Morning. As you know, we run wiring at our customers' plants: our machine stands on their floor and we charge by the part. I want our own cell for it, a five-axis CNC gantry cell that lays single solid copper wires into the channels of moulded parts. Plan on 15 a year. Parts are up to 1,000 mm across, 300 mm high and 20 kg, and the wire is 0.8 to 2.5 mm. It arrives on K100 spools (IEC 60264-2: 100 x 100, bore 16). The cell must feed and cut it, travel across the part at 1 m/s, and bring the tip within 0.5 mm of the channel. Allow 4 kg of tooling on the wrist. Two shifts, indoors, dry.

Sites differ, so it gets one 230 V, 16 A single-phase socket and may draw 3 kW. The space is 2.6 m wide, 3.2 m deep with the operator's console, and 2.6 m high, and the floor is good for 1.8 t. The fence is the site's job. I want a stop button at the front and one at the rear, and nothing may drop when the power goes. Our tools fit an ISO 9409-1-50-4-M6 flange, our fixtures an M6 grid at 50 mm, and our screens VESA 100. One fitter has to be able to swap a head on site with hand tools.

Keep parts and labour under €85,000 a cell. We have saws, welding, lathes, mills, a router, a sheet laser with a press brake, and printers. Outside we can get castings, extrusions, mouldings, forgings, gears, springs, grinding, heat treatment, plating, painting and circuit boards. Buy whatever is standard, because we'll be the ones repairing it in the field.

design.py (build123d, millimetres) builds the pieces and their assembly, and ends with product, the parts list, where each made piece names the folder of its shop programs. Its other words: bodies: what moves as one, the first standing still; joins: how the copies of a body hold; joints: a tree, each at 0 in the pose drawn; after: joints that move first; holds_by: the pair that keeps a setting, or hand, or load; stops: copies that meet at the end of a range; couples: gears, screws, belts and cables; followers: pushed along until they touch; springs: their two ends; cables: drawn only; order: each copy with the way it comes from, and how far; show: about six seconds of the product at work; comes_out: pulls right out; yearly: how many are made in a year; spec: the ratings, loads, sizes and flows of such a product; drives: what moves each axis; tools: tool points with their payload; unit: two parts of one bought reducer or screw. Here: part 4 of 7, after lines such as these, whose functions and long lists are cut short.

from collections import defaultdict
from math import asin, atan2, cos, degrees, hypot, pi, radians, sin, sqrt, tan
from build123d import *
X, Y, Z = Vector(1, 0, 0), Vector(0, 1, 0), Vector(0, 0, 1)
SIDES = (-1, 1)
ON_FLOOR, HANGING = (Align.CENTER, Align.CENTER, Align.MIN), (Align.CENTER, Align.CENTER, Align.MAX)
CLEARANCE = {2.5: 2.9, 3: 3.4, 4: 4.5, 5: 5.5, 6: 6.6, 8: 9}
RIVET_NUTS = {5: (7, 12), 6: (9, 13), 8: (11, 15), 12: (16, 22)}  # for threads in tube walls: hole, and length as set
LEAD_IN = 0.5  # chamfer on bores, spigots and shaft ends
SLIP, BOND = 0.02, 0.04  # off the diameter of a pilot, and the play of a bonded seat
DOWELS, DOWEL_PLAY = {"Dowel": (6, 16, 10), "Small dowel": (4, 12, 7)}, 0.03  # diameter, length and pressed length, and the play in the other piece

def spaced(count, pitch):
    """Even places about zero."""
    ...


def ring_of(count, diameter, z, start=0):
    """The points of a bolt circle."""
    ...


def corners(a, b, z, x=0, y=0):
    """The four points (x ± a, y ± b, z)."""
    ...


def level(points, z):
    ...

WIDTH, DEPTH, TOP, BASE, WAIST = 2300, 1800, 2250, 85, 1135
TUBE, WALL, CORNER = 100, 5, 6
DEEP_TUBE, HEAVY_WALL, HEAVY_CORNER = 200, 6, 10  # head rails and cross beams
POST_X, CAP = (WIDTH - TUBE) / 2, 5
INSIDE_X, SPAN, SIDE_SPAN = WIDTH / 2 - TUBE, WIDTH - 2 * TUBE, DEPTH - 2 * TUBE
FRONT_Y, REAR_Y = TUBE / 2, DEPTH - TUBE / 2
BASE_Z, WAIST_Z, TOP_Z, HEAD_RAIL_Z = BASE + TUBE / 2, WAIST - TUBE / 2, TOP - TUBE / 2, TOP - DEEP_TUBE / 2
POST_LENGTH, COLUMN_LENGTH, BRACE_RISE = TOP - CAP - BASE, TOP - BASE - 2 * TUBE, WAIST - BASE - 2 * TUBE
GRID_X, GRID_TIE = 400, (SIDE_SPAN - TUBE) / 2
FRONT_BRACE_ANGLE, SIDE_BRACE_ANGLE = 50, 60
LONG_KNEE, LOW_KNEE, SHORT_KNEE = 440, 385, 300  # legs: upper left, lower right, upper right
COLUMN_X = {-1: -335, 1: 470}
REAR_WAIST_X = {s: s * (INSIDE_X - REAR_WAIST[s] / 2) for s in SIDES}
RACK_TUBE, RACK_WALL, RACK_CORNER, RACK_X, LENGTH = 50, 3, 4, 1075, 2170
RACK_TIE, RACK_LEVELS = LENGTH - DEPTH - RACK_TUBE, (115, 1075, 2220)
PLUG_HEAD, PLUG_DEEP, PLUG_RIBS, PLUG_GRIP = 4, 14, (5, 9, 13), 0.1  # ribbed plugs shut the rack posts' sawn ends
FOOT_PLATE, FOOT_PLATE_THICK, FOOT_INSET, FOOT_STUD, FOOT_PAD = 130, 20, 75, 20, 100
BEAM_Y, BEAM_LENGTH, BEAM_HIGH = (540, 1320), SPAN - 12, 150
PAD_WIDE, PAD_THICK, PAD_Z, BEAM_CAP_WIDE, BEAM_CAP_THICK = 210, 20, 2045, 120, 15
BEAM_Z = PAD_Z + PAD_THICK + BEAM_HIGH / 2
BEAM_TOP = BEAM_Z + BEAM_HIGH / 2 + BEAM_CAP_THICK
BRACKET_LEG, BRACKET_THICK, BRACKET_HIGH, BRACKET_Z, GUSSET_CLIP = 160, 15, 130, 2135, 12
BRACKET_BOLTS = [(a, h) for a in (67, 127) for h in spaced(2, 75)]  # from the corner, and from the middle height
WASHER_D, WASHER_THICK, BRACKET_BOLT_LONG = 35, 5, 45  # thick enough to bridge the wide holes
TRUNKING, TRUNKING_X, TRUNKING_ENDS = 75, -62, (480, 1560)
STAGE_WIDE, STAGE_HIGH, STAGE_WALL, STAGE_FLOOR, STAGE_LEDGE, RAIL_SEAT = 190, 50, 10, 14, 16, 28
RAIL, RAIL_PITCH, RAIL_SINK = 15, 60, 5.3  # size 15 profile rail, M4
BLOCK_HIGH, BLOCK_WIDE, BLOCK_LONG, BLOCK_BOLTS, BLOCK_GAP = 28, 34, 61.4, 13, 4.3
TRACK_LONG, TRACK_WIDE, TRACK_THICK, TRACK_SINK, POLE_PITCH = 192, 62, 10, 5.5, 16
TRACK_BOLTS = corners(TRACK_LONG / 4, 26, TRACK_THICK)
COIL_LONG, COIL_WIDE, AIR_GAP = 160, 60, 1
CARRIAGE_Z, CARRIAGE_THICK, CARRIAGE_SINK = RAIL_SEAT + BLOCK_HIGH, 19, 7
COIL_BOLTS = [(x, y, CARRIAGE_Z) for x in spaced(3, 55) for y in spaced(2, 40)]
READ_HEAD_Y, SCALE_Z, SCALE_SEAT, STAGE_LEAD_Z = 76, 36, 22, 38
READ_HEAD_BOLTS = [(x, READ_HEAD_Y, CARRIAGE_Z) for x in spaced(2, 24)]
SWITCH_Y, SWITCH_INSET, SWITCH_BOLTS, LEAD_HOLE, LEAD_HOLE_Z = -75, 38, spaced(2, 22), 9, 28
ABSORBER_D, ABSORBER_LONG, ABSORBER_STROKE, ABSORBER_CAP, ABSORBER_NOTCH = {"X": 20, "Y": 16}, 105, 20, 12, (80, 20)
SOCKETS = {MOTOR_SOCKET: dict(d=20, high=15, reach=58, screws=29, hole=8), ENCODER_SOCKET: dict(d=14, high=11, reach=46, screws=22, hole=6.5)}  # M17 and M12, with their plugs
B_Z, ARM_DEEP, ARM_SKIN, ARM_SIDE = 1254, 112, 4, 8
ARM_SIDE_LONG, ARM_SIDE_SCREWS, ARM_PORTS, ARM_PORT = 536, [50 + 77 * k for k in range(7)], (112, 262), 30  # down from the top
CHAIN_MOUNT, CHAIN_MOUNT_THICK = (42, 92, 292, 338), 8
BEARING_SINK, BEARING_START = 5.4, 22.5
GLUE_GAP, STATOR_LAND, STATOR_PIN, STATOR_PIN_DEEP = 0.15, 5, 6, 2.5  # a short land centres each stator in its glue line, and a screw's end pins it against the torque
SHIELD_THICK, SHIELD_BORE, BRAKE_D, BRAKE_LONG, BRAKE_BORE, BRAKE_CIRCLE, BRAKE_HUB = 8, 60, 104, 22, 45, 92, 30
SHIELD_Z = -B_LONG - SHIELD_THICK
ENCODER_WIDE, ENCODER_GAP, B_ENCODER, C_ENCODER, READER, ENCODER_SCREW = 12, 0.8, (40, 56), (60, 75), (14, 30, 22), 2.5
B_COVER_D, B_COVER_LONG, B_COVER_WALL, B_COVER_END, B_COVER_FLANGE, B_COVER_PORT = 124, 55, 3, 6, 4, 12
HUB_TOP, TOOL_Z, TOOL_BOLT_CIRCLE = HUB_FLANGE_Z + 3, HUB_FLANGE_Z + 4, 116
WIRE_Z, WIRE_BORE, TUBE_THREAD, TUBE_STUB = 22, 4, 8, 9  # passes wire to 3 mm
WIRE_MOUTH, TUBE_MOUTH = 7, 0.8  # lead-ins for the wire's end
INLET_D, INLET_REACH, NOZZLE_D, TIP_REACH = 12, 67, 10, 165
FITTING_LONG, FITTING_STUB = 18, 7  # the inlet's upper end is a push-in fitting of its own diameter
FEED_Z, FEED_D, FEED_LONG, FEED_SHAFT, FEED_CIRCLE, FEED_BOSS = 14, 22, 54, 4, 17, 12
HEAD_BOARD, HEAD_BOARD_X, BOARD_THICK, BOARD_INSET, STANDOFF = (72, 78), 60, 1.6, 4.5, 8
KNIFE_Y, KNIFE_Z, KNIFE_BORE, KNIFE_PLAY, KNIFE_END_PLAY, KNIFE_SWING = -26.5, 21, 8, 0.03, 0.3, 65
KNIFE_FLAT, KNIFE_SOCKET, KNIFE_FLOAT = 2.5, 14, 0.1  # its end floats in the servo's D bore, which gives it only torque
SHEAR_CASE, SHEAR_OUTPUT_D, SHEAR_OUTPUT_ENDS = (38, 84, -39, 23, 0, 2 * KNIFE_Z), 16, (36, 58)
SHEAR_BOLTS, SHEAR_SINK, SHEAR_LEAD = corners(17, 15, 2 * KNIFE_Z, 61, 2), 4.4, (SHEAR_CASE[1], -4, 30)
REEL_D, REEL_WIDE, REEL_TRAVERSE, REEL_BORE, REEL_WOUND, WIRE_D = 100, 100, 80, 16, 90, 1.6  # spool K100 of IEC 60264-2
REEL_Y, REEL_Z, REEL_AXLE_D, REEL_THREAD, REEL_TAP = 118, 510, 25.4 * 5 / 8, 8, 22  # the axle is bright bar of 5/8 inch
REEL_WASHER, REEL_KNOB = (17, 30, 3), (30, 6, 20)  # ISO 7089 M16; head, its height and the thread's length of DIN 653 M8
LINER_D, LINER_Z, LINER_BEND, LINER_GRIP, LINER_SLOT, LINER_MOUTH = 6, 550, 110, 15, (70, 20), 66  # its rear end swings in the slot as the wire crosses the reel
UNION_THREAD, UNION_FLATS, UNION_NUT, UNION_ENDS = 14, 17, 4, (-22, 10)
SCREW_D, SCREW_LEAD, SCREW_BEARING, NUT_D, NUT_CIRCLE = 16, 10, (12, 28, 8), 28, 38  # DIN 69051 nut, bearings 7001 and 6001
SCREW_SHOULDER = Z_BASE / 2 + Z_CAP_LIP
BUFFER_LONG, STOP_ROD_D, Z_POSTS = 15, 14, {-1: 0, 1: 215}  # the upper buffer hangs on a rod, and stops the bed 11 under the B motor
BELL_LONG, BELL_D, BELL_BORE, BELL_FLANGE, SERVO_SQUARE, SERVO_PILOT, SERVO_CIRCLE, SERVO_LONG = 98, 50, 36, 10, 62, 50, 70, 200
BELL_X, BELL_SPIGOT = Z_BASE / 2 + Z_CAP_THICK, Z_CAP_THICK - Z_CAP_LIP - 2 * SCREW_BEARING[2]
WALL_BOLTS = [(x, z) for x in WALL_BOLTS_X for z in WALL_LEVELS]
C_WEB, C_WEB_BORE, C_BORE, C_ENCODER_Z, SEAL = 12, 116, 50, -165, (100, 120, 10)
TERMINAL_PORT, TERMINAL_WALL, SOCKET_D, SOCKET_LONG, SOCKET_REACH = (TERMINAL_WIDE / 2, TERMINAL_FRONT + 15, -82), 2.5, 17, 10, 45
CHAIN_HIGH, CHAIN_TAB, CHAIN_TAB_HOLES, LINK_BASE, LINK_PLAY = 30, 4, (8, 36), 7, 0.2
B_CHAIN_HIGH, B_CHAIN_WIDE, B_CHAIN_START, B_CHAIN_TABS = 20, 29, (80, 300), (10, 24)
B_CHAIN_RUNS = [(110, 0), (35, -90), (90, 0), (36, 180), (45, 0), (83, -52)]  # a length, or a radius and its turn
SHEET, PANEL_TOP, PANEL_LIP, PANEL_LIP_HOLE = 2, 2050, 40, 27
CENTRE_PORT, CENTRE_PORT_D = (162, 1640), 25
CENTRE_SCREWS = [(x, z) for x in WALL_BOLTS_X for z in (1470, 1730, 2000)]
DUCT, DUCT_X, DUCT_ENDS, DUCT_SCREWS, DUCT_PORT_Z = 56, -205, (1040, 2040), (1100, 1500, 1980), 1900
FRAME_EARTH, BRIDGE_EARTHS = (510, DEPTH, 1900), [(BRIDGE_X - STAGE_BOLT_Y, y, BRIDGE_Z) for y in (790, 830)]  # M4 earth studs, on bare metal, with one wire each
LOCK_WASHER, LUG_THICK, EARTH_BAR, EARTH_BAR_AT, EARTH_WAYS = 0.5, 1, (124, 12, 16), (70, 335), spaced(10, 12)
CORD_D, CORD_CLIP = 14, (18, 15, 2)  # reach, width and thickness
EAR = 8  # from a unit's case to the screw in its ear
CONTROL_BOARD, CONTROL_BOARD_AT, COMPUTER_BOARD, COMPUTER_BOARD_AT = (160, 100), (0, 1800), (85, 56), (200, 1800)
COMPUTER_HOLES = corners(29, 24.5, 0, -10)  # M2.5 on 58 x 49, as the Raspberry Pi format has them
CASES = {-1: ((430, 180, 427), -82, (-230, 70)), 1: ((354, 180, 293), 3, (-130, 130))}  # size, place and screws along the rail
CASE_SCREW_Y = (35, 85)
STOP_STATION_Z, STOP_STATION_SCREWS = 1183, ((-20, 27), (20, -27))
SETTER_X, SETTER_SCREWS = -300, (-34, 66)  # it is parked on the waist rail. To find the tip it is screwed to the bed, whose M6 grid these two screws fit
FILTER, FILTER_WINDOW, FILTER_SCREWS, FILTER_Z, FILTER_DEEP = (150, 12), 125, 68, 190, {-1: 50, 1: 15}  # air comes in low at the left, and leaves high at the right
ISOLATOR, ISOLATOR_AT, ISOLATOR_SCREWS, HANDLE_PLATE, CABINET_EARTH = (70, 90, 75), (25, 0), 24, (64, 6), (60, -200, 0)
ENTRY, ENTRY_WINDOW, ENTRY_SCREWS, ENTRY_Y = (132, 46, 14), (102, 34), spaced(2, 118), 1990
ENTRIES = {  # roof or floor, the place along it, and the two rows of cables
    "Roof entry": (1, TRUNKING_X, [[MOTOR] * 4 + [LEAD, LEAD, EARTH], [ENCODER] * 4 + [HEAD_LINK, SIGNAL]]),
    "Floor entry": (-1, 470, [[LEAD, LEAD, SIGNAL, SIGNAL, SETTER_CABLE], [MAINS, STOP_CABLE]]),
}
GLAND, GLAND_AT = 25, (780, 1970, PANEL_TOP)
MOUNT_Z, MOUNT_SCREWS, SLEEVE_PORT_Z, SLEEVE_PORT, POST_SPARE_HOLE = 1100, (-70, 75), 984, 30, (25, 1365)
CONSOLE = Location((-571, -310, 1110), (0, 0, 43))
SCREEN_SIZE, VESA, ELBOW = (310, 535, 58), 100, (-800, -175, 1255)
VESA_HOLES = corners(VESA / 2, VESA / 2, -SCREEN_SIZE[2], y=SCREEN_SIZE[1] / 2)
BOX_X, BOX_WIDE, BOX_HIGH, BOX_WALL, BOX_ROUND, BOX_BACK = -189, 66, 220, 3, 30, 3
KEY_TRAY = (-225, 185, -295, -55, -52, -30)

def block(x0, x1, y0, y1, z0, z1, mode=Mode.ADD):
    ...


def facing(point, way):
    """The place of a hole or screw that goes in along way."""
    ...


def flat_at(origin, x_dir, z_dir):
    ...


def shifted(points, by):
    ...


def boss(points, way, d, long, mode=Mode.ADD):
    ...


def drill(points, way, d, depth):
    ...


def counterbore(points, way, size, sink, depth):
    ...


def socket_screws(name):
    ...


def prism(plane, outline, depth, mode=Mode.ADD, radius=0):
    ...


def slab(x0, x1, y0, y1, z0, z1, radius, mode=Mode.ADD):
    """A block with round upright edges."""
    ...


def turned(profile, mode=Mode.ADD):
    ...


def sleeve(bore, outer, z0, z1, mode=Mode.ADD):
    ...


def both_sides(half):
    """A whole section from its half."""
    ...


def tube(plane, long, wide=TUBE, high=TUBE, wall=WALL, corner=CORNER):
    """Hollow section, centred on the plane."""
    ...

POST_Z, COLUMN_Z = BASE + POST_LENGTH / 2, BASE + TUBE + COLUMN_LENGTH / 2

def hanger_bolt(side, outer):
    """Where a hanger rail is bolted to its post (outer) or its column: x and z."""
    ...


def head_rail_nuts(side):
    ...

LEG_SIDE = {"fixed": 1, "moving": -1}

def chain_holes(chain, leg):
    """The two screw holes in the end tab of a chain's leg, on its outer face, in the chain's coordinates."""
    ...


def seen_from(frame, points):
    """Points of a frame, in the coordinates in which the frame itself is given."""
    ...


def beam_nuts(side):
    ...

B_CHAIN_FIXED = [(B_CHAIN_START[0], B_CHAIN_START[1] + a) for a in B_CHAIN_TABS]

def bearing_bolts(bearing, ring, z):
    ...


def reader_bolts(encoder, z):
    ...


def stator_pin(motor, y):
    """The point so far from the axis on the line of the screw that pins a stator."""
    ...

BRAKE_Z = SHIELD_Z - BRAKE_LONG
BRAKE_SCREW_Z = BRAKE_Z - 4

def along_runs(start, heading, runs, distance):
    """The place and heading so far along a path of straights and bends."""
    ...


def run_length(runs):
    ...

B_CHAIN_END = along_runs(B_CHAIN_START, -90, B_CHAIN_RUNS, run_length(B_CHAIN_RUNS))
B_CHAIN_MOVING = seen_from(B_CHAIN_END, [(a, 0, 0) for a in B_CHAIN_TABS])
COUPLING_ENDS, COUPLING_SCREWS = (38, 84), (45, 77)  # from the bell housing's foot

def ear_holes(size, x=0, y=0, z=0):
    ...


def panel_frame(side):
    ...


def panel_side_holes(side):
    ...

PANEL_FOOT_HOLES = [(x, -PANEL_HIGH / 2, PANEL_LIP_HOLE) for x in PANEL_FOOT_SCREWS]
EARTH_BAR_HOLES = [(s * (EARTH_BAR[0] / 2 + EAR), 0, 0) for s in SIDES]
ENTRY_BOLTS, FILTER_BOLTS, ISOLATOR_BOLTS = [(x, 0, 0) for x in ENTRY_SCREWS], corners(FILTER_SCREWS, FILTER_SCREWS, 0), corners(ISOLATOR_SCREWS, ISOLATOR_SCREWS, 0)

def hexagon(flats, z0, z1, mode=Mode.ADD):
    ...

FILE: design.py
def make_tube_plug():
    bore = RACK_TUBE - 2 * RACK_WALL
    with BuildPart() as plug:
        with BuildSketch():
            RectangleRounded(RACK_TUBE, RACK_TUBE, RACK_CORNER)
        extrude(amount=PLUG_HEAD)
        chamfer(plug.edges().group_by(Axis.Z)[-1], PLUG_HEAD / 2)
        with BuildSketch():
            RectangleRounded(bore - 4, bore - 4, 3)
        extrude(amount=-PLUG_DEEP)
        with BuildSketch(*[Plane.XY.offset(-z) for z in PLUG_RIBS]):
            RectangleRounded(bore + PLUG_GRIP, bore + PLUG_GRIP, 3)
        extrude(amount=1)
        with BuildSketch():
            RectangleRounded(bore - 8, bore - 8, 1)
        extrude(amount=-PLUG_DEEP, mode=Mode.SUBTRACT)
    return plug.part


def make_foot_pad():
    with BuildPart() as pad:
        turned([(0, 0), (FOOT_PAD / 2, 0), (FOOT_PAD / 2, 7), (FOOT_PAD / 2 - 4, 11), (30, 18), (18, 22), (11, 22), (11, 10), (0, 10)])
    return pad.part


def make_foot_stud():
    with BuildPart() as stud:
        turned([(0, 10), (11, 10), (11, 22), (14, 22), (14, 24), (FOOT_STUD / 2, 24), (FOOT_STUD / 2, 130), (0, 130)])
    return stud.part


def rail_section(play):
    w, n = RAIL / 2 + play, 5.5 + play
    return both_sides([(w, 0), (w, 6.75), (n, 8.7), (n, 10.2), (w, 12), (w, RAIL + play)])


def make_rail(long):
    with BuildPart() as piece:
        prism(Plane.YZ.offset(-long / 2), rail_section(0), long)
        holes = [(x, 0, RAIL) for x in spaced(long // RAIL_PITCH, RAIL_PITCH)]
        drill(holes, -Z, CLEARANCE[4], RAIL)
        drill(holes, -Z, 7.5, RAIL_SINK)
    return piece.part


def make_rail_block():
    with BuildPart() as piece:
        block(-19.7, 19.7, -BLOCK_WIDE / 2, BLOCK_WIDE / 2, BLOCK_GAP, BLOCK_HIGH)
        block(-BLOCK_LONG / 2, BLOCK_LONG / 2, 0.5 - BLOCK_WIDE / 2, BLOCK_WIDE / 2 - 0.5, BLOCK_GAP, BLOCK_HIGH - 1.2)  # end caps with wipers
        prism(Plane.YZ.offset(-BLOCK_LONG), rail_section(0.1), 2 * BLOCK_LONG, Mode.SUBTRACT)
        drill(corners(BLOCK_BOLTS, BLOCK_BOLTS, BLOCK_HIGH), -Z, 4, 5)
    return piece.part


def make_magnet_track():
    with BuildPart() as track:
        block(0.1 - TRACK_LONG / 2, TRACK_LONG / 2 - 0.1, -TRACK_WIDE / 2, TRACK_WIDE / 2, 0, TRACK_THICK)
        with Locations([(x, 0, TRACK_THICK) for x in spaced(TRACK_LONG // POLE_PITCH - 1, POLE_PITCH)]):
            Box(2, 40, 4, align=HANGING, mode=Mode.SUBTRACT)  # between the magnets
        counterbore(TRACK_BOLTS, -Z, 4, TRACK_SINK, TRACK_THICK)
    return track.part


def make_motor_coil():
    with BuildPart() as coil:
        slab(-COIL_LONG / 2, COIL_LONG / 2, -COIL_WIDE / 2 + 2, COIL_WIDE / 2 - 2, STAGE_FLOOR + TRACK_THICK + AIR_GAP, CARRIAGE_Z, 4)
        drill(COIL_BOLTS, -Z, 5, 10)
    return coil.part


def make_scale(long):
    with BuildPart() as tape:
        block(-long / 2, long / 2, STAGE_WIDE / 2 - STAGE_WALL - 0.4, STAGE_WIDE / 2 - STAGE_WALL, SCALE_Z - 4, SCALE_Z + 4)
    return tape.part


def make_read_head():
    with BuildPart() as head:
        slab(-18, 18, READ_HEAD_Y - 7.8, READ_HEAD_Y + 7.8, SCALE_Z - 8, CARRIAGE_Z, 1.5)
        drill(READ_HEAD_BOLTS, -Z, 3, 6)
    return head.part


def make_switch(high):
    with BuildPart() as switch:
        block(-15, 15, -8, 8, 0, 6)
        block(-6, 6, -8, 8, 0, high)
        drill([(x, 0, 0) for x in SWITCH_BOLTS], Z, CLEARANCE[3], 6)
    return switch.part


def make_buffer():
    with BuildPart() as buffer:
        turned([(0, BUFFER_LONG), (10, BUFFER_LONG, 2), (10, 0), (3, 0), (3, 9), (0, 9)])
    return buffer.part


ABSORBER_BODY = ABSORBER_LONG - ABSORBER_STROKE - ABSORBER_CAP


def make_absorber(d):
    with BuildPart() as body:
        turned([(0, 12), (3, 12), (3, 0), (d / 2, 0, LEAD_IN), (d / 2, ABSORBER_BODY, 1), (2.52, ABSORBER_BODY), (2.52, 40), (0, 40)])
    return body.part


def make_plunger():
    cap = ABSORBER_LONG - ABSORBER_CAP
    with BuildPart() as plunger:
        turned([(0, 40), (2.5, 40), (2.5, cap), (ABSORBER_CAP / 2, cap), (ABSORBER_CAP / 2, ABSORBER_LONG, 1), (0, ABSORBER_LONG)])
    return plunger.part


def make_angled_socket(name):
    """Its flange stands on z = 0, and its plug points along y."""
    d, high, reach, screws, _ = SOCKETS[name].values()
    with BuildPart() as socket:
        slab(-screws / 2 - 3.5, screws / 2 + 3.5, -d / 2, d / 2, 0, 3, 3)
        boss([(0, 0, 0)], Z, d - 1, high + d / 2)
        for start, end, across in ((0, reach, 0.7 * d), (d / 2 + 2, d + 6, d), (d + 6, reach - 8, d - 2)):  # gland, coupling nut and shell
            boss([(0, start, high)], Y, across, end - start)
        drill(socket_screws(name), Z, CLEARANCE[3], 3)
    return socket.part


def make_outer_ring(bearing):
    with BuildPart() as ring:
        turned([(bearing["pitch"] / 2 + 0.05, 0), (bearing["outer"] / 2, 0, 0.6), (bearing["outer"] / 2, -bearing["wide"], 0.6), (bearing["pitch"] / 2 + 0.05, -bearing["wide"]), (bearing["pitch"] / 2 + 0.05, 3 - bearing["wide"] / 2 - 6),
                (bearing["pitch"] / 2 + 3, -bearing["wide"] / 2), (bearing["pitch"] / 2 + 0.05, 3 - bearing["wide"] / 2)])
        drill(bearing_bolts(bearing, "outer", 0), -Z, CLEARANCE[5], bearing["wide"])
        drill(bearing_bolts(bearing, "outer", 0), -Z, 9.5, BEARING_SINK)
    return ring.part


def make_inner_ring(bearing):
    """With its rollers, which stand in the outer ring's groove."""
    r, wide = bearing["pitch"] / 2, bearing["wide"]
    with BuildPart() as ring:
        turned([(bearing["bore"] / 2, 0, 0.6), (r, 0), (r, 3 - wide / 2), (r + 2.95, -wide / 2), (r, -3 - wide / 2), (r, -wide), (bearing["bore"] / 2, -wide, 0.6)])
        drill(bearing_bolts(bearing, "inner", 0), -Z, 5, wide)
    return ring.part


def make_stator(motor):
    with BuildPart() as stator:
        sleeve(motor["gap"], motor["outer"], motor["top"] - motor["stack"], motor["top"])
        with Locations((0, 0, motor["top"])), PolarLocations(motor["gap"] / 2, motor["slots"]):
            Box(2.4, 1.2, motor["stack"], align=HANGING, mode=Mode.SUBTRACT)  # slot mouths
        drill([stator_pin(motor, motor["outer"] / 2)], -Y, STATOR_PIN + 0.1, STATOR_PIN_DEEP)
    return stator.part


def make_windings(motor):
    inner, outer, coil = motor["gap"] / 2 + 1.3, motor["outer"] / 2 - 3, motor["coil"]
    with BuildPart() as windings:
        for z, way in ((motor["top"], 1), (motor["top"] - motor["stack"], -1)):
            turned([(inner, z), (outer, z), (outer, z + way * coil, 2), (inner, z + way * coil, 2)])
    return windings.part


def make_rotor(motor):
    outer, top, long = motor["gap"] / 2 - 0.6, motor["top"] + 2, motor["stack"] + 4
    with BuildPart() as rotor:
        sleeve(motor["bore"], 2 * outer, top - long, top)
        with Locations((0, 0, top)), PolarLocations(outer, motor["poles"]):
            Box(6, 0.6, long, align=HANGING, mode=Mode.SUBTRACT)  # between the magnets
        drill(ring_of(12, outer + motor["bore"] / 2 - 4, top), -Z, (outer - motor["bore"] / 2) / 2.2, long)  # its hub is lightened
    return rotor.part


def make_brake_body():
    with BuildPart() as brake:
        sleeve(58, BRAKE_D, BRAKE_Z, SHIELD_Z)
        sleeve(50, 82.2, SHIELD_Z - 7.05, SHIELD_Z - 3.95, Mode.SUBTRACT)  # the disc runs between armature and plate
        drill(ring_of(3, BRAKE_CIRCLE, BRAKE_Z, 60), Z, CLEARANCE[4], BRAKE_LONG)
        drill(reader_bolts(B_ENCODER, BRAKE_Z), Z, 3, 10)
    return brake.part


def make_brake_disc():
    with BuildPart() as disc:
        sleeve(BRAKE_BORE, 56, SHIELD_Z - BRAKE_HUB, SHIELD_Z - 2)
        sleeve(50, 82, SHIELD_Z - 7, SHIELD_Z - 4)
        drill([(0, 28, BRAKE_SCREW_Z)], -Y, 4, 7)
    return disc.part


def make_encoder_ring(size):
    """Its set screw lies in a hub beside the scale."""
    with BuildPart() as ring:
        sleeve(*size, 0, ENCODER_WIDE)
        drill([(0, size[1] / 2, ENCODER_SCREW)], -Y, 3, size[1] / 2)
    return ring.part


def make_ring_reader():
    with BuildPart() as reader:
        slab(-READER[0] / 2, READER[0] / 2, -READER[1] / 2, READER[1] / 2, 0, READER[2], 2)
        drill([(0, y, 0) for _, y, _ in reader_bolts(B_ENCODER, 0)], Z, CLEARANCE[3], READER[2])
    return reader.part


def make_shaft_seal():
    bore, outer, wide = (v / 2 for v in SEAL)
    with BuildPart() as seal:
        turned([(outer, 0), (outer, 2 * wide), (bore + 2, 2 * wide), (bore, 3), (bore + 3, 2), (bore + 4, 2 * wide - 2), (outer - 2, 2 * wide - 2), (outer - 2, 0)])
    return seal.part


def make_feed_motor():
    with BuildPart() as motor:
        turned([(FEED_SHAFT / 2 + 0.02, 2), (FEED_BOSS / 2, 2), (FEED_BOSS / 2, 0), (FEED_D / 2, 0), (FEED_D / 2, -20), (FEED_D / 2 - 0.6, -20), (FEED_D / 2 - 0.6, -21), (FEED_D / 2, -21),
                (FEED_D / 2, 10 - FEED_LONG), (FEED_D / 2 - 2, 9 - FEED_LONG), (FEED_D / 2 - 2, -FEED_LONG, 1), (0, -FEED_LONG), (0, -12), (FEED_SHAFT / 2 + 0.02, -12)])
        drill([(x, 0, 0) for x in spaced(2, FEED_CIRCLE)], -Z, 2.5, 4)
    return motor.part


def make_feed_shaft():
    with BuildPart() as shaft:
        boss([(0, 0, -12)], Z, FEED_SHAFT, 32)
        block(-2, 2, 1.5, 3, 6, 20, Mode.SUBTRACT)  # the flat
    return shaft.part


def make_shear_servo():
    """In the head's coordinates, as is its output."""
    near, far = SHEAR_OUTPUT_ENDS
    with BuildPart() as servo:
        slab(*SHEAR_CASE, 3)
        drill([(near, KNIFE_Y, KNIFE_Z)], X, SHEAR_OUTPUT_D + 2 * SLIP, far - near)
        counterbore(SHEAR_BOLTS, -Z, 4, SHEAR_SINK, SHEAR_CASE[5])
    return servo.part


def make_shear_output():
    near, far = SHEAR_OUTPUT_ENDS
    with BuildPart() as output:
        boss([(near, KNIFE_Y, KNIFE_Z)], X, SHEAR_OUTPUT_D, far - near)
        with BuildSketch(Plane.YZ.offset(near)), Locations((KNIFE_Y, KNIFE_Z)):
            Circle(KNIFE_BORE / 2)
            with Locations((0, KNIFE_FLAT)):
                Rectangle(KNIFE_BORE, KNIFE_BORE, align=(Align.CENTER, Align.MIN), mode=Mode.SUBTRACT)
        extrude(amount=KNIFE_SOCKET, mode=Mode.SUBTRACT)
    return output.part


def make_wire_reel():
    half = [(REEL_BORE / 2, REEL_WIDE / 2, LEAD_IN), (REEL_D / 2, REEL_WIDE / 2, 1), (REEL_D / 2, REEL_TRAVERSE / 2, 1), (REEL_WOUND / 2, REEL_TRAVERSE / 2)]
    with BuildPart() as reel:
        turned(half + [(r, -z, *edge) for r, z, *edge in reversed(half)])
    return reel.part


def make_reel_knob():
    head, high, long = REEL_KNOB
    with BuildPart() as knob:
        turned([(0, high), (head / 2, high, LEAD_IN), (head / 2, 0, LEAD_IN), (REEL_THREAD / 2, 0), (REEL_THREAD / 2, -long, 1), (0, -long)])
    return knob.part


def make_inlet_fitting():
    """The wire passes through the hexagon that it is tightened by."""
    collar = FITTING_LONG - 3
    with BuildPart() as fitting:
        turned([(0, FITTING_LONG), (INLET_D / 2 - 0.5, FITTING_LONG), (INLET_D / 2 - 0.5, collar), (INLET_D / 2, collar), (INLET_D / 2, 0), (TUBE_THREAD / 2, 0), (TUBE_THREAD / 2, -FITTING_STUB, TUBE_MOUTH), (0, -FITTING_STUB)])
        drill([(0, 0, FITTING_LONG)], -Z, LINER_D, LINER_GRIP)
        hexagon(WIRE_BORE, -FITTING_STUB, FITTING_LONG, Mode.SUBTRACT)
    return fitting.part


def make_liner_union():
    """The wall's outer face is z = 0."""
    low, high = UNION_ENDS
    with BuildPart() as union:
        hexagon(UNION_FLATS, 0, UNION_NUT)
        turned([(0, high), (LINER_D, high), (LINER_D, 0), (UNION_THREAD / 2, 0), (UNION_THREAD / 2, low + 6, LEAD_IN), (LINER_D, low + 6), (LINER_D, low), (0, low)])
        drill([(0, 0, high)], -Z, WIRE_BORE, high - low)
        for z, way in ((low, Z), (high, -Z)):
            drill([(0, 0, z)], way, LINER_D, LINER_GRIP)
    return union.part


SCREW_END = BELL_X + COUPLING_ENDS[0] + 16


def make_ball_screw():
    """Along z, which is the stage's x."""
    journal, lower = SCREW_BEARING[0] / 2, -SCREW_SHOULDER - 2
    with BuildPart() as screw:
        turned([(0, SCREW_END), (5, SCREW_END, LEAD_IN), (5, SCREW_SHOULDER + 28), (journal, SCREW_SHOULDER + 28), (journal, SCREW_SHOULDER), (SCREW_D / 2, SCREW_SHOULDER), (SCREW_D / 2, lower), (journal, lower),
                (journal, lower - 8), (journal - 0.25, lower - 8), (journal - 0.25, lower - 9.1), (journal, lower - 9.1), (journal, lower - 12, LEAD_IN), (0, lower - 12)])
    return screw.part


def make_ball_nut():
    with BuildPart() as nut:
        sleeve(SCREW_D, NUT_D - SLIP, -47, 10)
        sleeve(SCREW_D, 48, 0, 10)
        block(-20, 20, -30, 30, -47, 10, Mode.INTERSECT)
        drill(ring_of(4, NUT_CIRCLE, 0, 45), Z, CLEARANCE[5], 10)
    return nut.part


def make_coupling():
    low, high = COUPLING_ENDS
    bellows = [(r, low + 15 + 2 * k) for k, r in enumerate((12, 14) * 4 + (12,))]
    with BuildPart() as coupling:
        turned([(5, low), (15, low), (15, low + 14), *bellows, (15, high - 14), (15, high), (7, high), (7, low + 20), (5, low + 20)])
        drill([(15, 0, z) for z in COUPLING_SCREWS], -X, 5.5, 3)  # the heads of its clamp screws
    return coupling.part


SERVO_PLUGS = (135, 170)


def make_servo_motor():
    half = SERVO_SQUARE / 2
    with BuildPart() as motor:
        prism(Plane.XY, both_sides([(half - 18, -half), (half - 18, 2 - half), (half - 2, 18 - half), (half - 2, half - 18), (half - 18, half - 2), (half - 18, half)]), SERVO_LONG - 25)
        slab(-half, half, -half, half, 0, 8, 3)
        boss([(0, 0, SERVO_LONG - 25)], Z, 56, 25)  # encoder
        block(-12, 12, -half - 14, -half, *SERVO_PLUGS)
        boss([(0, 0, 0)], -Z, SERVO_PILOT - SLIP, 3)
        drill([(0, 0, -3)], Z, 14.04, 40)
        drill(ring_of(4, SERVO_CIRCLE, 0, 45), Z, CLEARANCE[5], 8)
    return motor.part


def make_servo_shaft():
    with BuildPart() as shaft:
        boss([(0, 0, -30)], Z, 14, 67)
    return shaft.part


def chain_links(start, heading, runs, high, wide, pitch):
    """Two side bands with pin holes and the gaps between links, and a pair of cross bars on each link."""
    long = run_length(runs)
    count = round(long / pitch)
    at = [along_runs(start, heading, runs, long * k / count / 2) for k in range(2 * count + 1)]
    edges = [[tuple((p * Pos(0, s * high / 2)).position)[:2] for p in at] for s in SIDES]
    with BuildSketch() as band:
        Polygon(*edges[0], *reversed(edges[1]), align=None)
        with Locations(at[2:-1:2]):
            Circle(high / 6, mode=Mode.SUBTRACT)
            with Locations((0, high / 2), (0, -high / 2)):
                Rectangle(2, high / 2.5, mode=Mode.SUBTRACT)
    for z in (-wide / 2, wide / 2 - 3):
        extrude(Pos(0, 0, z) * band.sketch, amount=3, dir=Z)
    with Locations(at[1::2]), Locations((0, high / 2 - 2), (0, 2 - high / 2)):
        Box(pitch * 0.42, 2.6, wide - 2)


def other_leg(chain):
    return "moving" if chain["link"] == "fixed" else "fixed"


def make_chain(chain):
    r, wide = chain["radius"], chain["wide"]
    with BuildPart() as piece:
        chain_links((chain["fixed"], r), 180, [(chain["fixed"], 0), (r, 180), (chain["moving"], 0)], CHAIN_HIGH, wide, chain["pitch"])
        leg = other_leg(chain)
        block(chain[leg] - 8, chain[leg] + sum(CHAIN_TAB_HOLES), LEG_SIDE[leg] * (r + CHAIN_HIGH / 2 - CHAIN_TAB), LEG_SIDE[leg] * (r + CHAIN_HIGH / 2), -wide / 2, wide / 2)
        drill(chain_holes(chain, leg), -LEG_SIDE[leg] * Y, CLEARANCE[5], CHAIN_TAB)
    return piece.part


def make_end_link(chain):
    """Its cheeks lie outside the chain's side bands."""
    leg, half = chain["link"], chain["wide"] / 2 + LINK_PLAY
    s, inner, outer = LEG_SIDE[leg], chain["radius"] - CHAIN_HIGH / 2, chain["radius"] + CHAIN_HIGH / 2
    with BuildPart() as link:
        block(chain[leg] - 20, chain[leg] + sum(CHAIN_TAB_HOLES), s * inner, s * (outer + LINK_BASE), -half - 3, half + 3)
        block(0, 2 * chain[leg], 0, s * (outer + LINK_PLAY), -half, half, Mode.SUBTRACT)
        counterbore([(x, s * outer, z) for x, _, z in chain_holes(chain, leg)], s * Y, 5, LINK_BASE - CHAIN_TAB, LINK_BASE)
    return link.part


def make_b_chain():
    half, reach = B_CHAIN_WIDE / 2, B_CHAIN_TABS[1] + 7
    with BuildPart() as piece:
        chain_links(B_CHAIN_START, -90, B_CHAIN_RUNS, B_CHAIN_HIGH, B_CHAIN_WIDE, 24)
        block(B_CHAIN_START[0] - 9, B_CHAIN_START[0] + 9, B_CHAIN_START[1] - 4, B_CHAIN_START[1] + reach, -half, 3 - half)
        drill(level(B_CHAIN_FIXED, -half), Z, CLEARANCE[4], 3)
    return piece.part


B_CHAIN_Z = ARM_SKIN + CHAIN_MOUNT_THICK + B_CHAIN_WIDE / 2
B_LINK_THICK = TOOL_Z - B_CHAIN_Z - B_CHAIN_WIDE / 2 - LINK_PLAY


def make_b_end_link():
    with BuildPart() as link:
        with Locations(B_CHAIN_END * Pos(B_CHAIN_TABS[0], 0)):
            Box(2 * (B_CHAIN_TABS[1] - B_CHAIN_TABS[0] + 7), 14, B_LINK_THICK, align=HANGING)
        drill(B_CHAIN_MOVING, -Z, 4, B_LINK_THICK)
    return link.part


def make_trunking():
    """Along y from its front end; cables drop through the opening in its floor."""
    long = TRUNKING_ENDS[1] - TRUNKING_ENDS[0]
    with BuildPart() as piece:
        tube(Plane.XZ.offset(-long / 2), long, TRUNKING, TRUNKING, 1.2, 2)
        slab(-33, 33, 180, 280, -TRUNKING / 2, 2 - TRUNKING / 2, 8, Mode.SUBTRACT)
        drill([(0, y - TRUNKING_ENDS[0], -TRUNKING / 2) for y in BEAM_Y], Z, CLEARANCE[6], 2)
        drill([(0, y - TRUNKING_ENDS[0], TRUNKING / 2) for y in BEAM_Y], -Z, 14, 2)
    return piece.part


def make_duct():
    long = DUCT_ENDS[1] - DUCT_ENDS[0]
    with BuildPart() as duct:
        tube(Plane.XY.offset(long / 2), long, DUCT, DUCT, 2, 2.5)
        with Locations([(0, -DUCT / 2, long / 2 + z) for z in spaced(62, 15.5)]):
            Box(DUCT - 22, 6, 7, mode=Mode.SUBTRACT)
        drill([(0, DUCT / 2, z - DUCT_ENDS[0]) for z in DUCT_SCREWS], -Y, CLEARANCE[5], 2)
        drill([(0, -DUCT / 2, z - DUCT_ENDS[0]) for z in DUCT_SCREWS], Y, 12, 2)
        drill([(0, DUCT / 2, DUCT_PORT_Z - DUCT_ENDS[0])], -Y, CENTRE_PORT_D + 5, 2)
    return duct.part


def make_unit(size):
    """An electrical unit: its case, two ears, and two rows of terminals on its face."""
    wide, high, deep = size
    with BuildPart() as unit:
        slab(-wide / 2, wide / 2, -high / 2, high / 2, 0, deep, 2)
        slab(-10, 10, -high / 2 - EAR - 6, high / 2 + EAR + 6, 0, 3, 3)
        drill(ear_holes(size), Z, CLEARANCE[4], 3)
        drill([(x, s * (high / 2 - 9), deep) for x in spaced(4, 9) for s in SIDES], -Z, 5, 4)
    return unit.part


def make_isolator():
    wide, high, deep = ISOLATOR
    with BuildPart() as isolator:
        slab(-wide / 2, wide / 2, -high / 2, high / 2, 0, deep, 2)
        drill(ISOLATOR_BOLTS, Z, 4, 10)
        drill([(0, 0, 0)], Z, 8.1, 15)
        drill([(x, s * (high / 2 - 9), deep) for x in spaced(4, 9) for s in SIDES], -Z, 5, 4)
    return isolator.part


def make_isolator_handle():
    wide, thick = HANDLE_PLATE
    with BuildPart() as handle:
        slab(-wide / 2, wide / 2, -wide / 2, wide / 2, 0, thick, 4)
        boss([(0, 0, thick)], Z, 50, 10)
        slab(-6, 6, -24, 24, thick + 10, thick + 26, 3)
        boss([(0, 0, 0)], -Z, 8, 15)
        drill([(-6, 12, thick + 18)], X, 8, 12)  # for a padlock
        drill(ISOLATOR_BOLTS, Z, CLEARANCE[4], thick)
    return handle.part


def make_earth_bar():
    long, wide, high = EARTH_BAR
    with BuildPart() as bar:
        block(-long / 2, long / 2, -wide / 2, wide / 2, 0, high)
        slab(-long / 2 - EAR - 6, long / 2 + EAR + 6, -wide / 2, wide / 2, 0, 3, 3)
        drill(EARTH_BAR_HOLES, Z, CLEARANCE[4], 3)
        drill([(x, 0, high) for x in EARTH_WAYS], -Z, 5, 8)
    return bar.part


def make_filter(deep):
    """A louvred grille on z = 0 with its mat, and its fan or its frame behind the wall."""
    (wide, thick), half = FILTER, FILTER_WINDOW / 2 - 0.5
    with BuildPart() as grille:
        slab(-wide / 2, wide / 2, -wide / 2, wide / 2, 0, thick, 5)
        slab(-half, half, -half, half, -deep, 0, 4)
        with Locations([(0, y, thick) for y in spaced(10, 11)]):
            Box(FILTER_WINDOW - 15, 7, thick - 2, align=HANGING, mode=Mode.SUBTRACT)
        sleeve(40, FILTER_WINDOW - 10, -deep, 3, Mode.SUBTRACT)
        counterbore(level(FILTER_BOLTS, thick), -Z, 4, thick - 3, thick)
    return grille.part


def entry_hole(row, k):
    return spaced(7, 14)[k], spaced(2, 18)[row]


def make_cable_entry(name):
    """A split frame, whose rubber inserts close round the cables and grip them."""
    long, wide, high = ENTRY
    with BuildPart() as entry:
        slab(-long / 2, long / 2, -wide / 2, wide / 2, 0, high, 4)
        counterbore(level(ENTRY_BOLTS, high), -Z, 5, high - 4, high)
        for row, kinds in enumerate(ENTRIES[name][2]):
            for k, (d, _) in enumerate(kinds):
                drill([(*entry_hole(row, k), 0)], Z, d, high)
    return entry.part


def make_cord_gland():
    with BuildPart() as gland:
        turned([(CORD_D / 2, 30), (14, 30, 4), (14, 0), (GLAND / 2, 0), (GLAND / 2, -10, LEAD_IN), (CORD_D / 2, -10)])
        for low, high in ((0, 5), (12, 23)):
            hexagon(30, low, high)
        drill([(0, 0, 0)], Z, CORD_D, 30)
    return gland.part


def case_holes(side):
    _, at, screws = CASES[side]
    return [(x - at, y, 0) for x in screws for y in CASE_SCREW_Y]


def make_case(side):
    """It hangs under z = 0."""
    wide, deep, high = CASES[side][0]
    with BuildPart() as case:
        slab(-wide / 2, wide / 2, 10, 10 + deep, -high, 0, 4)
        with Locations([(s * (wide / 2 - 45), 10, z - high / 2) for s in SIDES for z in spaced(int(high * 0.7 / 22), 22)]):
            Box(44, 6, 10, mode=Mode.SUBTRACT)  # vents
        drill(case_holes(side), -Z, 6, 12)
    return case.part


GROMMETS = {"Panel grommet": (CENTRE_PORT_D, 19, SHEET), "Post grommet": (SLEEVE_PORT, 25, WALL), "Arm grommet": (ARM_PORT, 24, ARM_SKIN), "Side grommet": (ARM_PORT, 24, ARM_SIDE),
            "Cover grommet": (B_COVER_PORT, 5, B_COVER_END)}


def make_grommet(hole, bore, wall):
    """The wall's outer face is z = 0, and the barb springs out behind the wall."""
    lip, barb = hole / 2 + 2, hole / 2 + 0.5
    with BuildPart() as grommet:
        turned([(bore / 2, 1.5, 0.5), (lip, 1.5, 0.5), (lip, 0), (hole / 2, 0), (hole / 2, -wall), (barb, -wall), (barb - 1, -wall - 1.5), (bore / 2, -wall - 1.5, 0.5)])
    return grommet.part


def make_motor_socket():
    with BuildPart() as socket:
        turned([(0, SOCKET_REACH), (7, SOCKET_REACH), (7, SOCKET_REACH - 8), (9, SOCKET_REACH - 8), (9, 20), (SOCKET_D / 2 + 2, 20, 1), (SOCKET_D / 2 + 2, 0), (SOCKET_D / 2, 0),
                (SOCKET_D / 2, -SOCKET_LONG, LEAD_IN), (0, -SOCKET_LONG)])
    return socket.part


def make_mains_plug():
    """It lies along z."""
    with BuildPart() as plug:
        turned([(0, 0), (22, 0), (22, 36), (27, 36), (27, 60), (24, 100), (15, 110), (15, 128, 2), (0, 128)])
    return plug.part


def make_computer_board():
    with BuildPart() as board:
        Box(*COMPUTER_BOARD, BOARD_THICK, align=ON_FLOOR)
        drill(COMPUTER_HOLES, Z, 2.7, BOARD_THICK)
        block(-14, 14, -14, 14, BOARD_THICK, 10)  # heat sink
        block(22, COMPUTER_BOARD[0] / 2 + 2, -16, 16, BOARD_THICK, 15)  # network and USB sockets
    return board.part


def make_stop_station():
    with BuildPart() as station:
        slab(-34, 34, -34, 34, 0, 53, 5)
        boss([(0, 0, 53)], Z, 29.5, 11)
        drill([(0, 0, 64)], -Z, 16, 12)
        counterbore(level(STOP_STATION_SCREWS, 53), -Z, 4, 48, 53)
    return station.part


def make_mushroom():
    with BuildPart() as head:
        turned([(0, 24), (12, 23), (19, 20), (20, 17), (20, 9), (12, 6), (8, 6), (8, -12), (0, -12)])
    return head.part


def make_button_body():
    """For a 22.5 hole; the panel's face is z = 0."""
    with BuildPart() as body:
        turned([(8, 9), (14.5, 9, 1.5), (14.5, 0), (11, 0), (11, -14), (10.5, -14), (10.5, -44), (0, -44), (0, -3), (8, -3)])
    return body.part

def make_button_cap():
    with BuildPart() as cap:
        turned([(0, 4), (11.5, 3.5, 1), (11.5, 0), (8, 0), (8, -12), (0, -12)])
    return cap.part


def make_usb_socket():
    with BuildPart() as socket:
        turned([(0, 4), (14, 4, 1), (14, 0), (11, 0), (11, -24), (0, -24)])
        block(-6.2, 6.2, -2.4, 2.4, -6, 4, Mode.SUBTRACT)
    return socket.part


def make_tool_setter():
    with BuildPart() as setter:
        block(-50, 76, -20, 20, 0, 50)
        fillet(setter.edges().group_by(Axis.Z)[-1], 3)
        block(-76, -50, -20, 20, 0, 8)
        counterbore([(x, 0, 50) for x in SETTER_SCREWS], -Z, 6, 42, 50)
        drill([(76, 0, 27)], -X, 16, 4)
    return setter.part


def make_setter_probe():
    with BuildPart() as probe:
        block(-76, -50, -20, 20, 8, 44)
        boss([(-66, 11, 44)], Z, 8, 10)
        boss([(-66, 11, 54)], Z, 18, 16)  # the anvil
    return probe.part


def make_setter_plug():
    with BuildPart() as plug:
        turned([(0, -4), (8, -4), (8, 0), (10, 0), (10, 26), (8.5, 28), (9.5, 34), (9.5, 62), (6, 92), (0, 92)])
    return plug.part


def make_console_mount():
    with BuildPart() as mount:
        with BuildSketch(Plane.XZ):
            Polygon(*both_sides([(40, -96), (42, 20), (20, 110)]), align=None)
        extrude(amount=14)
        fillet(mount.edges().filter_by(Axis.Y).group_by(Axis.Z)[-1], 19)
        boss([(0, -52, -38)], -Z, 80, 52)
        block(-38, 38, -52, 0, -90, -38)
        boss([(0, -52, -38)], Z, 24, 40)  # the pivot
        drill([(0, 0, z) for z in MOUNT_SCREWS], -Y, CLEARANCE[8], 14)
        drill([(0, -8, z) for z in MOUNT_SCREWS], -Y, 15, 100)
    return mount.part


PIVOT = Vector(-POST_X, -52, MOUNT_Z)
REACH = Vector(ELBOW) - PIVOT


def make_console_arm():
    """Along x from its pivot; the seam between its two shells runs along its side."""
    long, top = hypot(REACH.X, REACH.Y), REACH.Z
    with BuildPart() as arm:
        prism(Plane.XZ.offset(-26), [(10, -38), (44, -38), (long, top - 78), (long, top - 2), (long - 30, top - 2), (10, 40)], 52)
        fillet(arm.edges().filter_by(lambda e: e.length > long / 2), 9)
        for s in SIDES:
            prism(Plane.XZ.offset(s * 26 - 1), [(40, 5), (long - 30, top - 48), (long - 30, top - 46), (40, 7)], 2, Mode.SUBTRACT)
            for d, deep in ((14, 1), (5, 4)):  # the sunk heads of its pivot screws, two on each side
                drill([(x, s * 26, z) for x, z in ((46, 30), (54, -8))], -s * Y, d, deep)
        boss([(0, 0, -38)], Z, 74, 66)
        boss([(long, 0, top)], -Z, 60, 80)
        drill([(0, 0, -38)], Z, 24, 40)
        drill([(long, 0, top)], -Z, 24, 30)
    return arm.part


VESA_PLATE = Location((0, 0, 0), (80, 0, 0)) * Pos(0, SCREEN_SIZE[1] / 2, -SCREEN_SIZE[2] - BOX_BACK)


def make_console_carrier():
    """Link, riser, VESA plate, keyboard tray and mouse shelf."""
    left, right, front, back, low, top = KEY_TRAY
    elbow = (CONSOLE.inverse() * Pos(*ELBOW)).position
    with BuildPart() as carrier:
        slab(left, right, front, back, low + 8, top, 10)
        slab(left + 20, right - 70, front + 14, back - 20, low - 6, low + 8, 20)
        block(left + 3, right - 3, front, front + 24, top, top + 18)  # wrist rest
        block(left, left + 60, front + 10, back - 10, low + 12, low + 17, Mode.SUBTRACT)  # the shelf slides out at either end
        slab(right - 20, right + 145, front + 6, front + 175, low + 11, low + 17, 8)
        block(-130, 130, back - 5, back + 50, low + 8, top + 14)
        block(-35, 35, back, 190, low + 8, top + 8)
        slab(-32, 32, 150, 190, low + 8, 330, 10)
        prism(Plane.XY.offset(elbow.Z), [(-25, 165), (20, 180), (elbow.X + 20, elbow.Y + 15), (elbow.X - 22, elbow.Y - 12)], 40)
        boss([elbow], Z, 60, 40)
        boss([elbow], -Z, 24, 30)
        with Locations(VESA_PLATE):
            Box(VESA + 20, VESA + 20, 4, align=HANGING)
            Box(50, 50, 52, align=HANGING)
            with GridLocations(VESA, VESA, 2, 2):
                Cylinder(CLEARANCE[4] / 2, 4, align=HANGING, mode=Mode.SUBTRACT)
    return carrier.part


def make_screen():
    wide, high, deep = SCREEN_SIZE
    with BuildPart() as screen:
        slab(-wide / 2, wide / 2, 0, high, -16, 0, 3)
        block(5 - wide / 2, wide / 2 - 18, 5, high - 5, -1, 0, Mode.SUBTRACT)  # the glass, inside its bezel
        with BuildSketch(Plane.XY.offset(-16)), Locations((0, high / 2)):
            RectangleRounded(wide - 30, high - 60, 20)
        with BuildSketch(Plane.XY.offset(-deep)), Locations((0, high / 2)):
            RectangleRounded(wide - 110, high - 220, 20)
        loft()
        drill(VESA_HOLES, Z, 4, 10)
    return screen.part


def make_keyboard():
    with BuildPart() as keyboard:
        prism(Plane.YZ.offset(-200), [(-66, 0), (66, 0), (66, 19), (-66, 12)], 400)
        with Locations(Location((0, 0, 15.5), (3, 0, 0))), GridLocations(19.2, 20, 20, 6):
            Box(16, 16, 10, align=(Align.CENTER, Align.CENTER, Align.CENTER))
    return keyboard.part


def make_mouse():
    with BuildPart() as mouse:
        add(scale(Solid.make_sphere(31, angle1=0), (1, 1.8, 1.2)))
    return mouse.part


# ======== Where every copy stands, on which body, and the order in which it goes in
PLACES, BODIES, JOINS, ORDER = defaultdict(list), defaultdict(list), [], []


class Bench:
    """Records copies in one frame of reference, and their steps in one sequence."""

    def __init__(self, frame=Location(), body="frame", steps=ORDER):
        self.frame, self.body, self.steps = frame, body, steps

    def at(self, frame=Location(), body=None):
        """The same sequence, in an inner frame or on another body."""
        return Bench(self.frame * frame, body or self.body, self.steps)

    def copies(self, name, *places):
        first = len(PLACES[name])
        PLACES[name] += [self.frame * place for place in places or [Location()]]
        names = [f"{name}-{k + 1}" for k in range(first, len(PLACES[name]))]
        BODIES[self.body] += names
        return names

    def way(self, vector):
        return [round(v, 6) for v in (self.frame * Pos(*vector)).position - self.frame.position]

    def step(self, names, way=Z, travel=60, **words):
        self.steps.append({"put": names, "from": self.way(way), "travel": travel, **words})
        return names

    def put(self, name, places=(), way=Z, travel=60, **words):
        return self.step(self.copies(name, *places), way, travel, **words)

    def screws(self, name, points, way, travel=0, **words):
        """Screws whose heads bear at these points, and which go in along way."""
        return self.put(name, [facing(p, way) for p in points], -Vector(way), travel or float(name.rpartition("x")[2]) + 4, **words)

    def grommets(self, name, wall, points, way):
        join("snap", wall, *self.put(name, [facing(p, way) for p in points], -Vector(way), 12))

    def rivet_nuts(self, size, wall, points, way):
        join("crimp", wall, *self.put(f"Rivet nut M{size}", [facing(p, way) for p in points], -Vector(way), RIVET_NUTS[size][1] + 4))

    def clinch_nuts(self, size, sheet, points, way):
        """On the sheet's far face, for screws that go in along way."""
        join("press", sheet, *self.put(f"Clinch nut M{size}", [facing(p, -Vector(way)) for p in points], way, 8))

    def dowels(self, seat, points, way, name="Dowel"):
        join("press", seat, *self.put(name, [facing(p, way) for p in shifted(points, Vector(way) * DOWELS[name][2])], -Vector(way), 20))

    def socket(self, name, place):
        """Gives the socket's frame in the cell."""
        seat = self.at(place)
        seat.put(name, (), Z, 30)
        seat.screws("Cap screw M3x8", level(socket_screws(name), 3), -Z)
        return seat.frame

    def earth(self, at, way):
        """A lug on a toothed washer. Gives the point where its wire ends."""
        seat = self.at(facing(at, way))
        seat.put("Toothed washer", (), Z, 10)
        seat.put("Earth lug", [Pos(0, 0, LOCK_WASHER)], Z, 10)
        seat.screws("Button screw M4x8", [(0, 0, LOCK_WASHER + LUG_THICK)], -Z)
        return list((seat.frame * Pos(0, 4.5, LOCK_WASHER + LUG_THICK / 2)).position)

    def aside(self, name, frame=Location(), body=None):
        """A group that is built first, and then goes in as one."""
        group = {"group": name, "steps": []}
        self.steps.append(group)
        return Bench(self.frame * frame, body or self.body, group["steps"])


def join(kind, first, *others):
    JOINS.extend([first, other, kind] for other in others)


cell, ALONG_Y = Bench(), Rot(0, 0, 90)

# ---- The frame is MIG welded in a fixture, drilled as a whole, and then painted
POST_NAMES = {(-1, FRONT_Y): "Console post", (1, FRONT_Y): "Post", (-1, REAR_Y): "Left rear post", (1, REAR_Y): "Right rear post"}
posts = {(s, y): cell.put(name, [Pos(s * POST_X, y, POST_Z)])[0] for (s, y), name in POST_NAMES.items()}
OUTWARD = {FRONT_Y: -Y, REAR_Y: Y}


def weld_in(name, place, way, *to):
    copy, = cell.put(name, [place], way, 150)
    join("weld", copy, *to)
    return copy


sills = {y: weld_in("Long rail", Pos(0, y, BASE_Z), OUTWARD[y], posts[-1, y], posts[1, y]) for y in OUTWARD}
side_sills = {s: weld_in("Side rail", Pos(s * POST_X, DEPTH / 2, BASE_Z) * ALONG_Y, s * X, posts[s, FRONT_Y], posts[s, REAR_Y]) for s in SIDES}
middle_sill = weld_in("Long rail", Pos(0, DEPTH / 2, BASE_Z), Z, *side_sills.values())
for s in SIDES:
    for y in OUTWARD:
        weld_in("Grid tie", Pos(s * GRID_X, (y + DEPTH / 2) / 2, BASE_Z) * ALONG_Y, Z, sills[y], middle_sill)
lintels = {y: weld_in("Long rail", Pos(0, y, TOP_Z), Z, posts[-1, y], posts[1, y]) for y in OUTWARD}
HAND = {-1: "Left", 1: "Right"}
head_rails = {s: weld_in(f"{HAND[s]} head rail", Pos(s * POST_X, DEPTH / 2, HEAD_RAIL_Z) * ALONG_Y, s * X, posts[s, FRONT_Y], posts[s, REAR_Y]) for s in SIDES}
waist = weld_in("Waist rail", Pos(0, FRONT_Y, WAIST_Z), -Y, posts[-1, FRONT_Y], posts[1, FRONT_Y])
left_waist = weld_in("Side rail", Pos(-POST_X, DEPTH / 2, WAIST_Z) * ALONG_Y, -X, posts[-1, FRONT_Y], posts[-1, REAR_Y])
columns = {s: weld_in(f"{HAND[s]} column", Pos(COLUMN_X[s], REAR_Y, COLUMN_Z), Y, sills[REAR_Y], lintels[REAR_Y]) for s in SIDES}
rear_rails = {s: weld_in(f"{HAND[s]} rear rail", Pos(REAR_WAIST_X[s], REAR_Y, WAIST_Z), Y, columns[s], posts[s, REAR_Y]) for s in SIDES}


def brace_place(corner, run, angle):
    """A brace whose upper face starts in that corner of a sill, and which leans along run."""
    a = radians(angle)
    middle = Vector(corner) + run * (TUBE / 2 / sin(a) + BRACE_RISE / 2 / tan(a)) + Z * BRACE_RISE / 2
    return flat_at(middle, run * cos(a) + Z * sin(a), run.cross(Z))


def knee_place(corner, first, second, leg):
    inward = (first + second).normalized()
    return flat_at(Vector(corner) + inward * (leg / sqrt(2) - TUBE / 2), (first - second).normalized(), second.cross(first))


for s in SIDES:
    weld_in("Front brace", brace_place((s * INSIDE_X, FRONT_Y, BASE + TUBE), -s * X, FRONT_BRACE_ANGLE), -Y, sills[FRONT_Y], waist)
for y, out in OUTWARD.items():
    face = y - out.Y * TUBE / 2
    weld_in("Side brace", brace_place((-POST_X, face, BASE + TUBE), -out, SIDE_BRACE_ANGLE), -X, side_sills[-1], left_waist)
    weld_in("Long knee", knee_place((-POST_X, face, TOP - DEEP_TUBE), -out, -Z, LONG_KNEE), -X, posts[-1, y], head_rails[-1])
    weld_in("Short knee", knee_place((POST_X, face, TOP - DEEP_TUBE), -out, -Z, SHORT_KNEE), X, posts[1, y], head_rails[1])
    weld_in("Low knee", knee_place((POST_X, face, BASE + TUBE), -out, Z, LOW_KNEE), X, posts[1, y], side_sills[1])
FEET = {(s, y): (s * (WIDTH / 2 - FOOT_INSET), y - OUTWARD[y].Y * (FOOT_INSET - TUBE / 2)) for s, y in posts}
for (s, y), post_name in posts.items():
    weld_in("Post cap", Pos(s * POST_X, y, TOP - CAP), Z, post_name)
    weld_in("Foot plate", Pos(*FEET[s, y], BASE - FOOT_PLATE_THICK), -Z, post_name, sills[y], side_sills[s])
rack_posts = {}
for s in SIDES:
    ties = [weld_in("Rack tie", Pos(s * RACK_X, DEPTH + RACK_TIE / 2, z) * ALONG_Y, Y, posts[s, REAR_Y]) for z in RACK_LEVELS]
    rack_posts[s] = weld_in("Rack post", Pos(s * RACK_X, LENGTH - RACK_TUBE / 2, POST_Z), Y, *ties)
for z in RACK_LEVELS:
    weld_in("Rack rail", Pos(0, LENGTH - RACK_TUBE / 2, z), Y, *rack_posts.values())
for s in SIDES:
    for size, wall, points in ((8, columns[s], WALL_BOLTS + [hanger_bolt(s, 0)]), (6, columns[s], CENTRE_SCREWS), (8, posts[s, REAR_Y], [hanger_bolt(s, 1)])):
        cell.rivet_nuts(size, wall, [(x, DEPTH, z) for x, z in points if x * s > 0], -Y)
    cell.at(PLACES[f"{HAND[s]} head rail"][0]).rivet_nuts(12, head_rails[s], head_rail_nuts(s), -s * Y)
    cell.rivet_nuts(6, columns[s], seen_from(panel_frame(s), panel_side_holes(s)), -s * X)
    cell.rivet_nuts(6, rear_rails[s], seen_from(panel_frame(s), PANEL_FOOT_HOLES), -Z)
cell.rivet_nuts(8, posts[-1, FRONT_Y], [(-POST_X, 0, MOUNT_Z + z) for z in MOUNT_SCREWS], Y)
for s, post_name in rack_posts.items():
    for end in SIDES:
        join("press", post_name, *cell.put("Tube plug", [flat_at((s * RACK_X, LENGTH - RACK_TUBE / 2, POST_Z + end * POST_LENGTH / 2), X, end * Z)], end * Z, 20))
frame_lug = cell.earth(FRAME_EARTH, -Y)
for k, at in enumerate(FEET.values()):
    foot = cell.aside(f"foot {k + 1}", Pos(*at, 0))
    foot.step(foot.copies("Foot pad") + foot.copies("Foot stud"))
    for z in (24, BASE - FOOT_PLATE_THICK - 18):  # one to turn the stud by, and one to lock it
        foot.put("Foot nut", [Pos(0, 0, z)], Z, 110)
    cell.step([f"@foot {k + 1}"], -Z, 80)

# ---- Cross beams. Their pads are milled flat after welding, and the beams are levelled to the bed in the play of their bolts
for k, y in enumerate(BEAM_Y):
    beam = cell.aside(f"beam {k + 1}", Pos(0, y, 0))
    beam_tube, = beam.put("Beam tube", [Pos(0, 0, BEAM_Z)])
    join("weld", beam_tube, *beam.put("Beam pad", [Pos(0, 0, PAD_Z)], -Z), *beam.put("Beam cap", [Pos(0, 0, BEAM_TOP - BEAM_CAP_THICK)]))
    for s in SIDES:
        beam.at(Pos(0, 0, BEAM_Z)).rivet_nuts(12, beam_tube, beam_nuts(s), -s * Y)
    cell.step([f"@beam {k + 1}"], Z, 260)
    for n, (i, j) in enumerate(((1, 1), (-1, 1), (-1, -1), (1, -1))):
        name, corner = f"bracket {4 * k + n + 1}", Location((-i * INSIDE_X, y + j * TUBE / 2, BRACKET_Z), (0, 0, 90 * n))
        bracket = cell.aside(name, corner)
        join("weld", *bracket.put("Beam bracket"), *bracket.put("Gusset", [Pos(BRACKET_THICK, BRACKET_THICK, -BRACKET_THICK / 2)]))
        bracket = cell.at(corner)
        bracket.step(["@" + name], (X + Y).normalized(), 90)
        for seats, way in (([(a, BRACKET_THICK, h) for a, h in BRACKET_BOLTS], -Y), ([(BRACKET_THICK, a, h) for a, h in BRACKET_BOLTS], -X)):
            bracket.put("Large washer", [facing(p, way) for p in seats], -way, BRACKET_LEG)
            bracket.screws("Hex bolt M12x45", shifted(seats, -way * WASHER_THICK), way, BRACKET_LEG + 40)
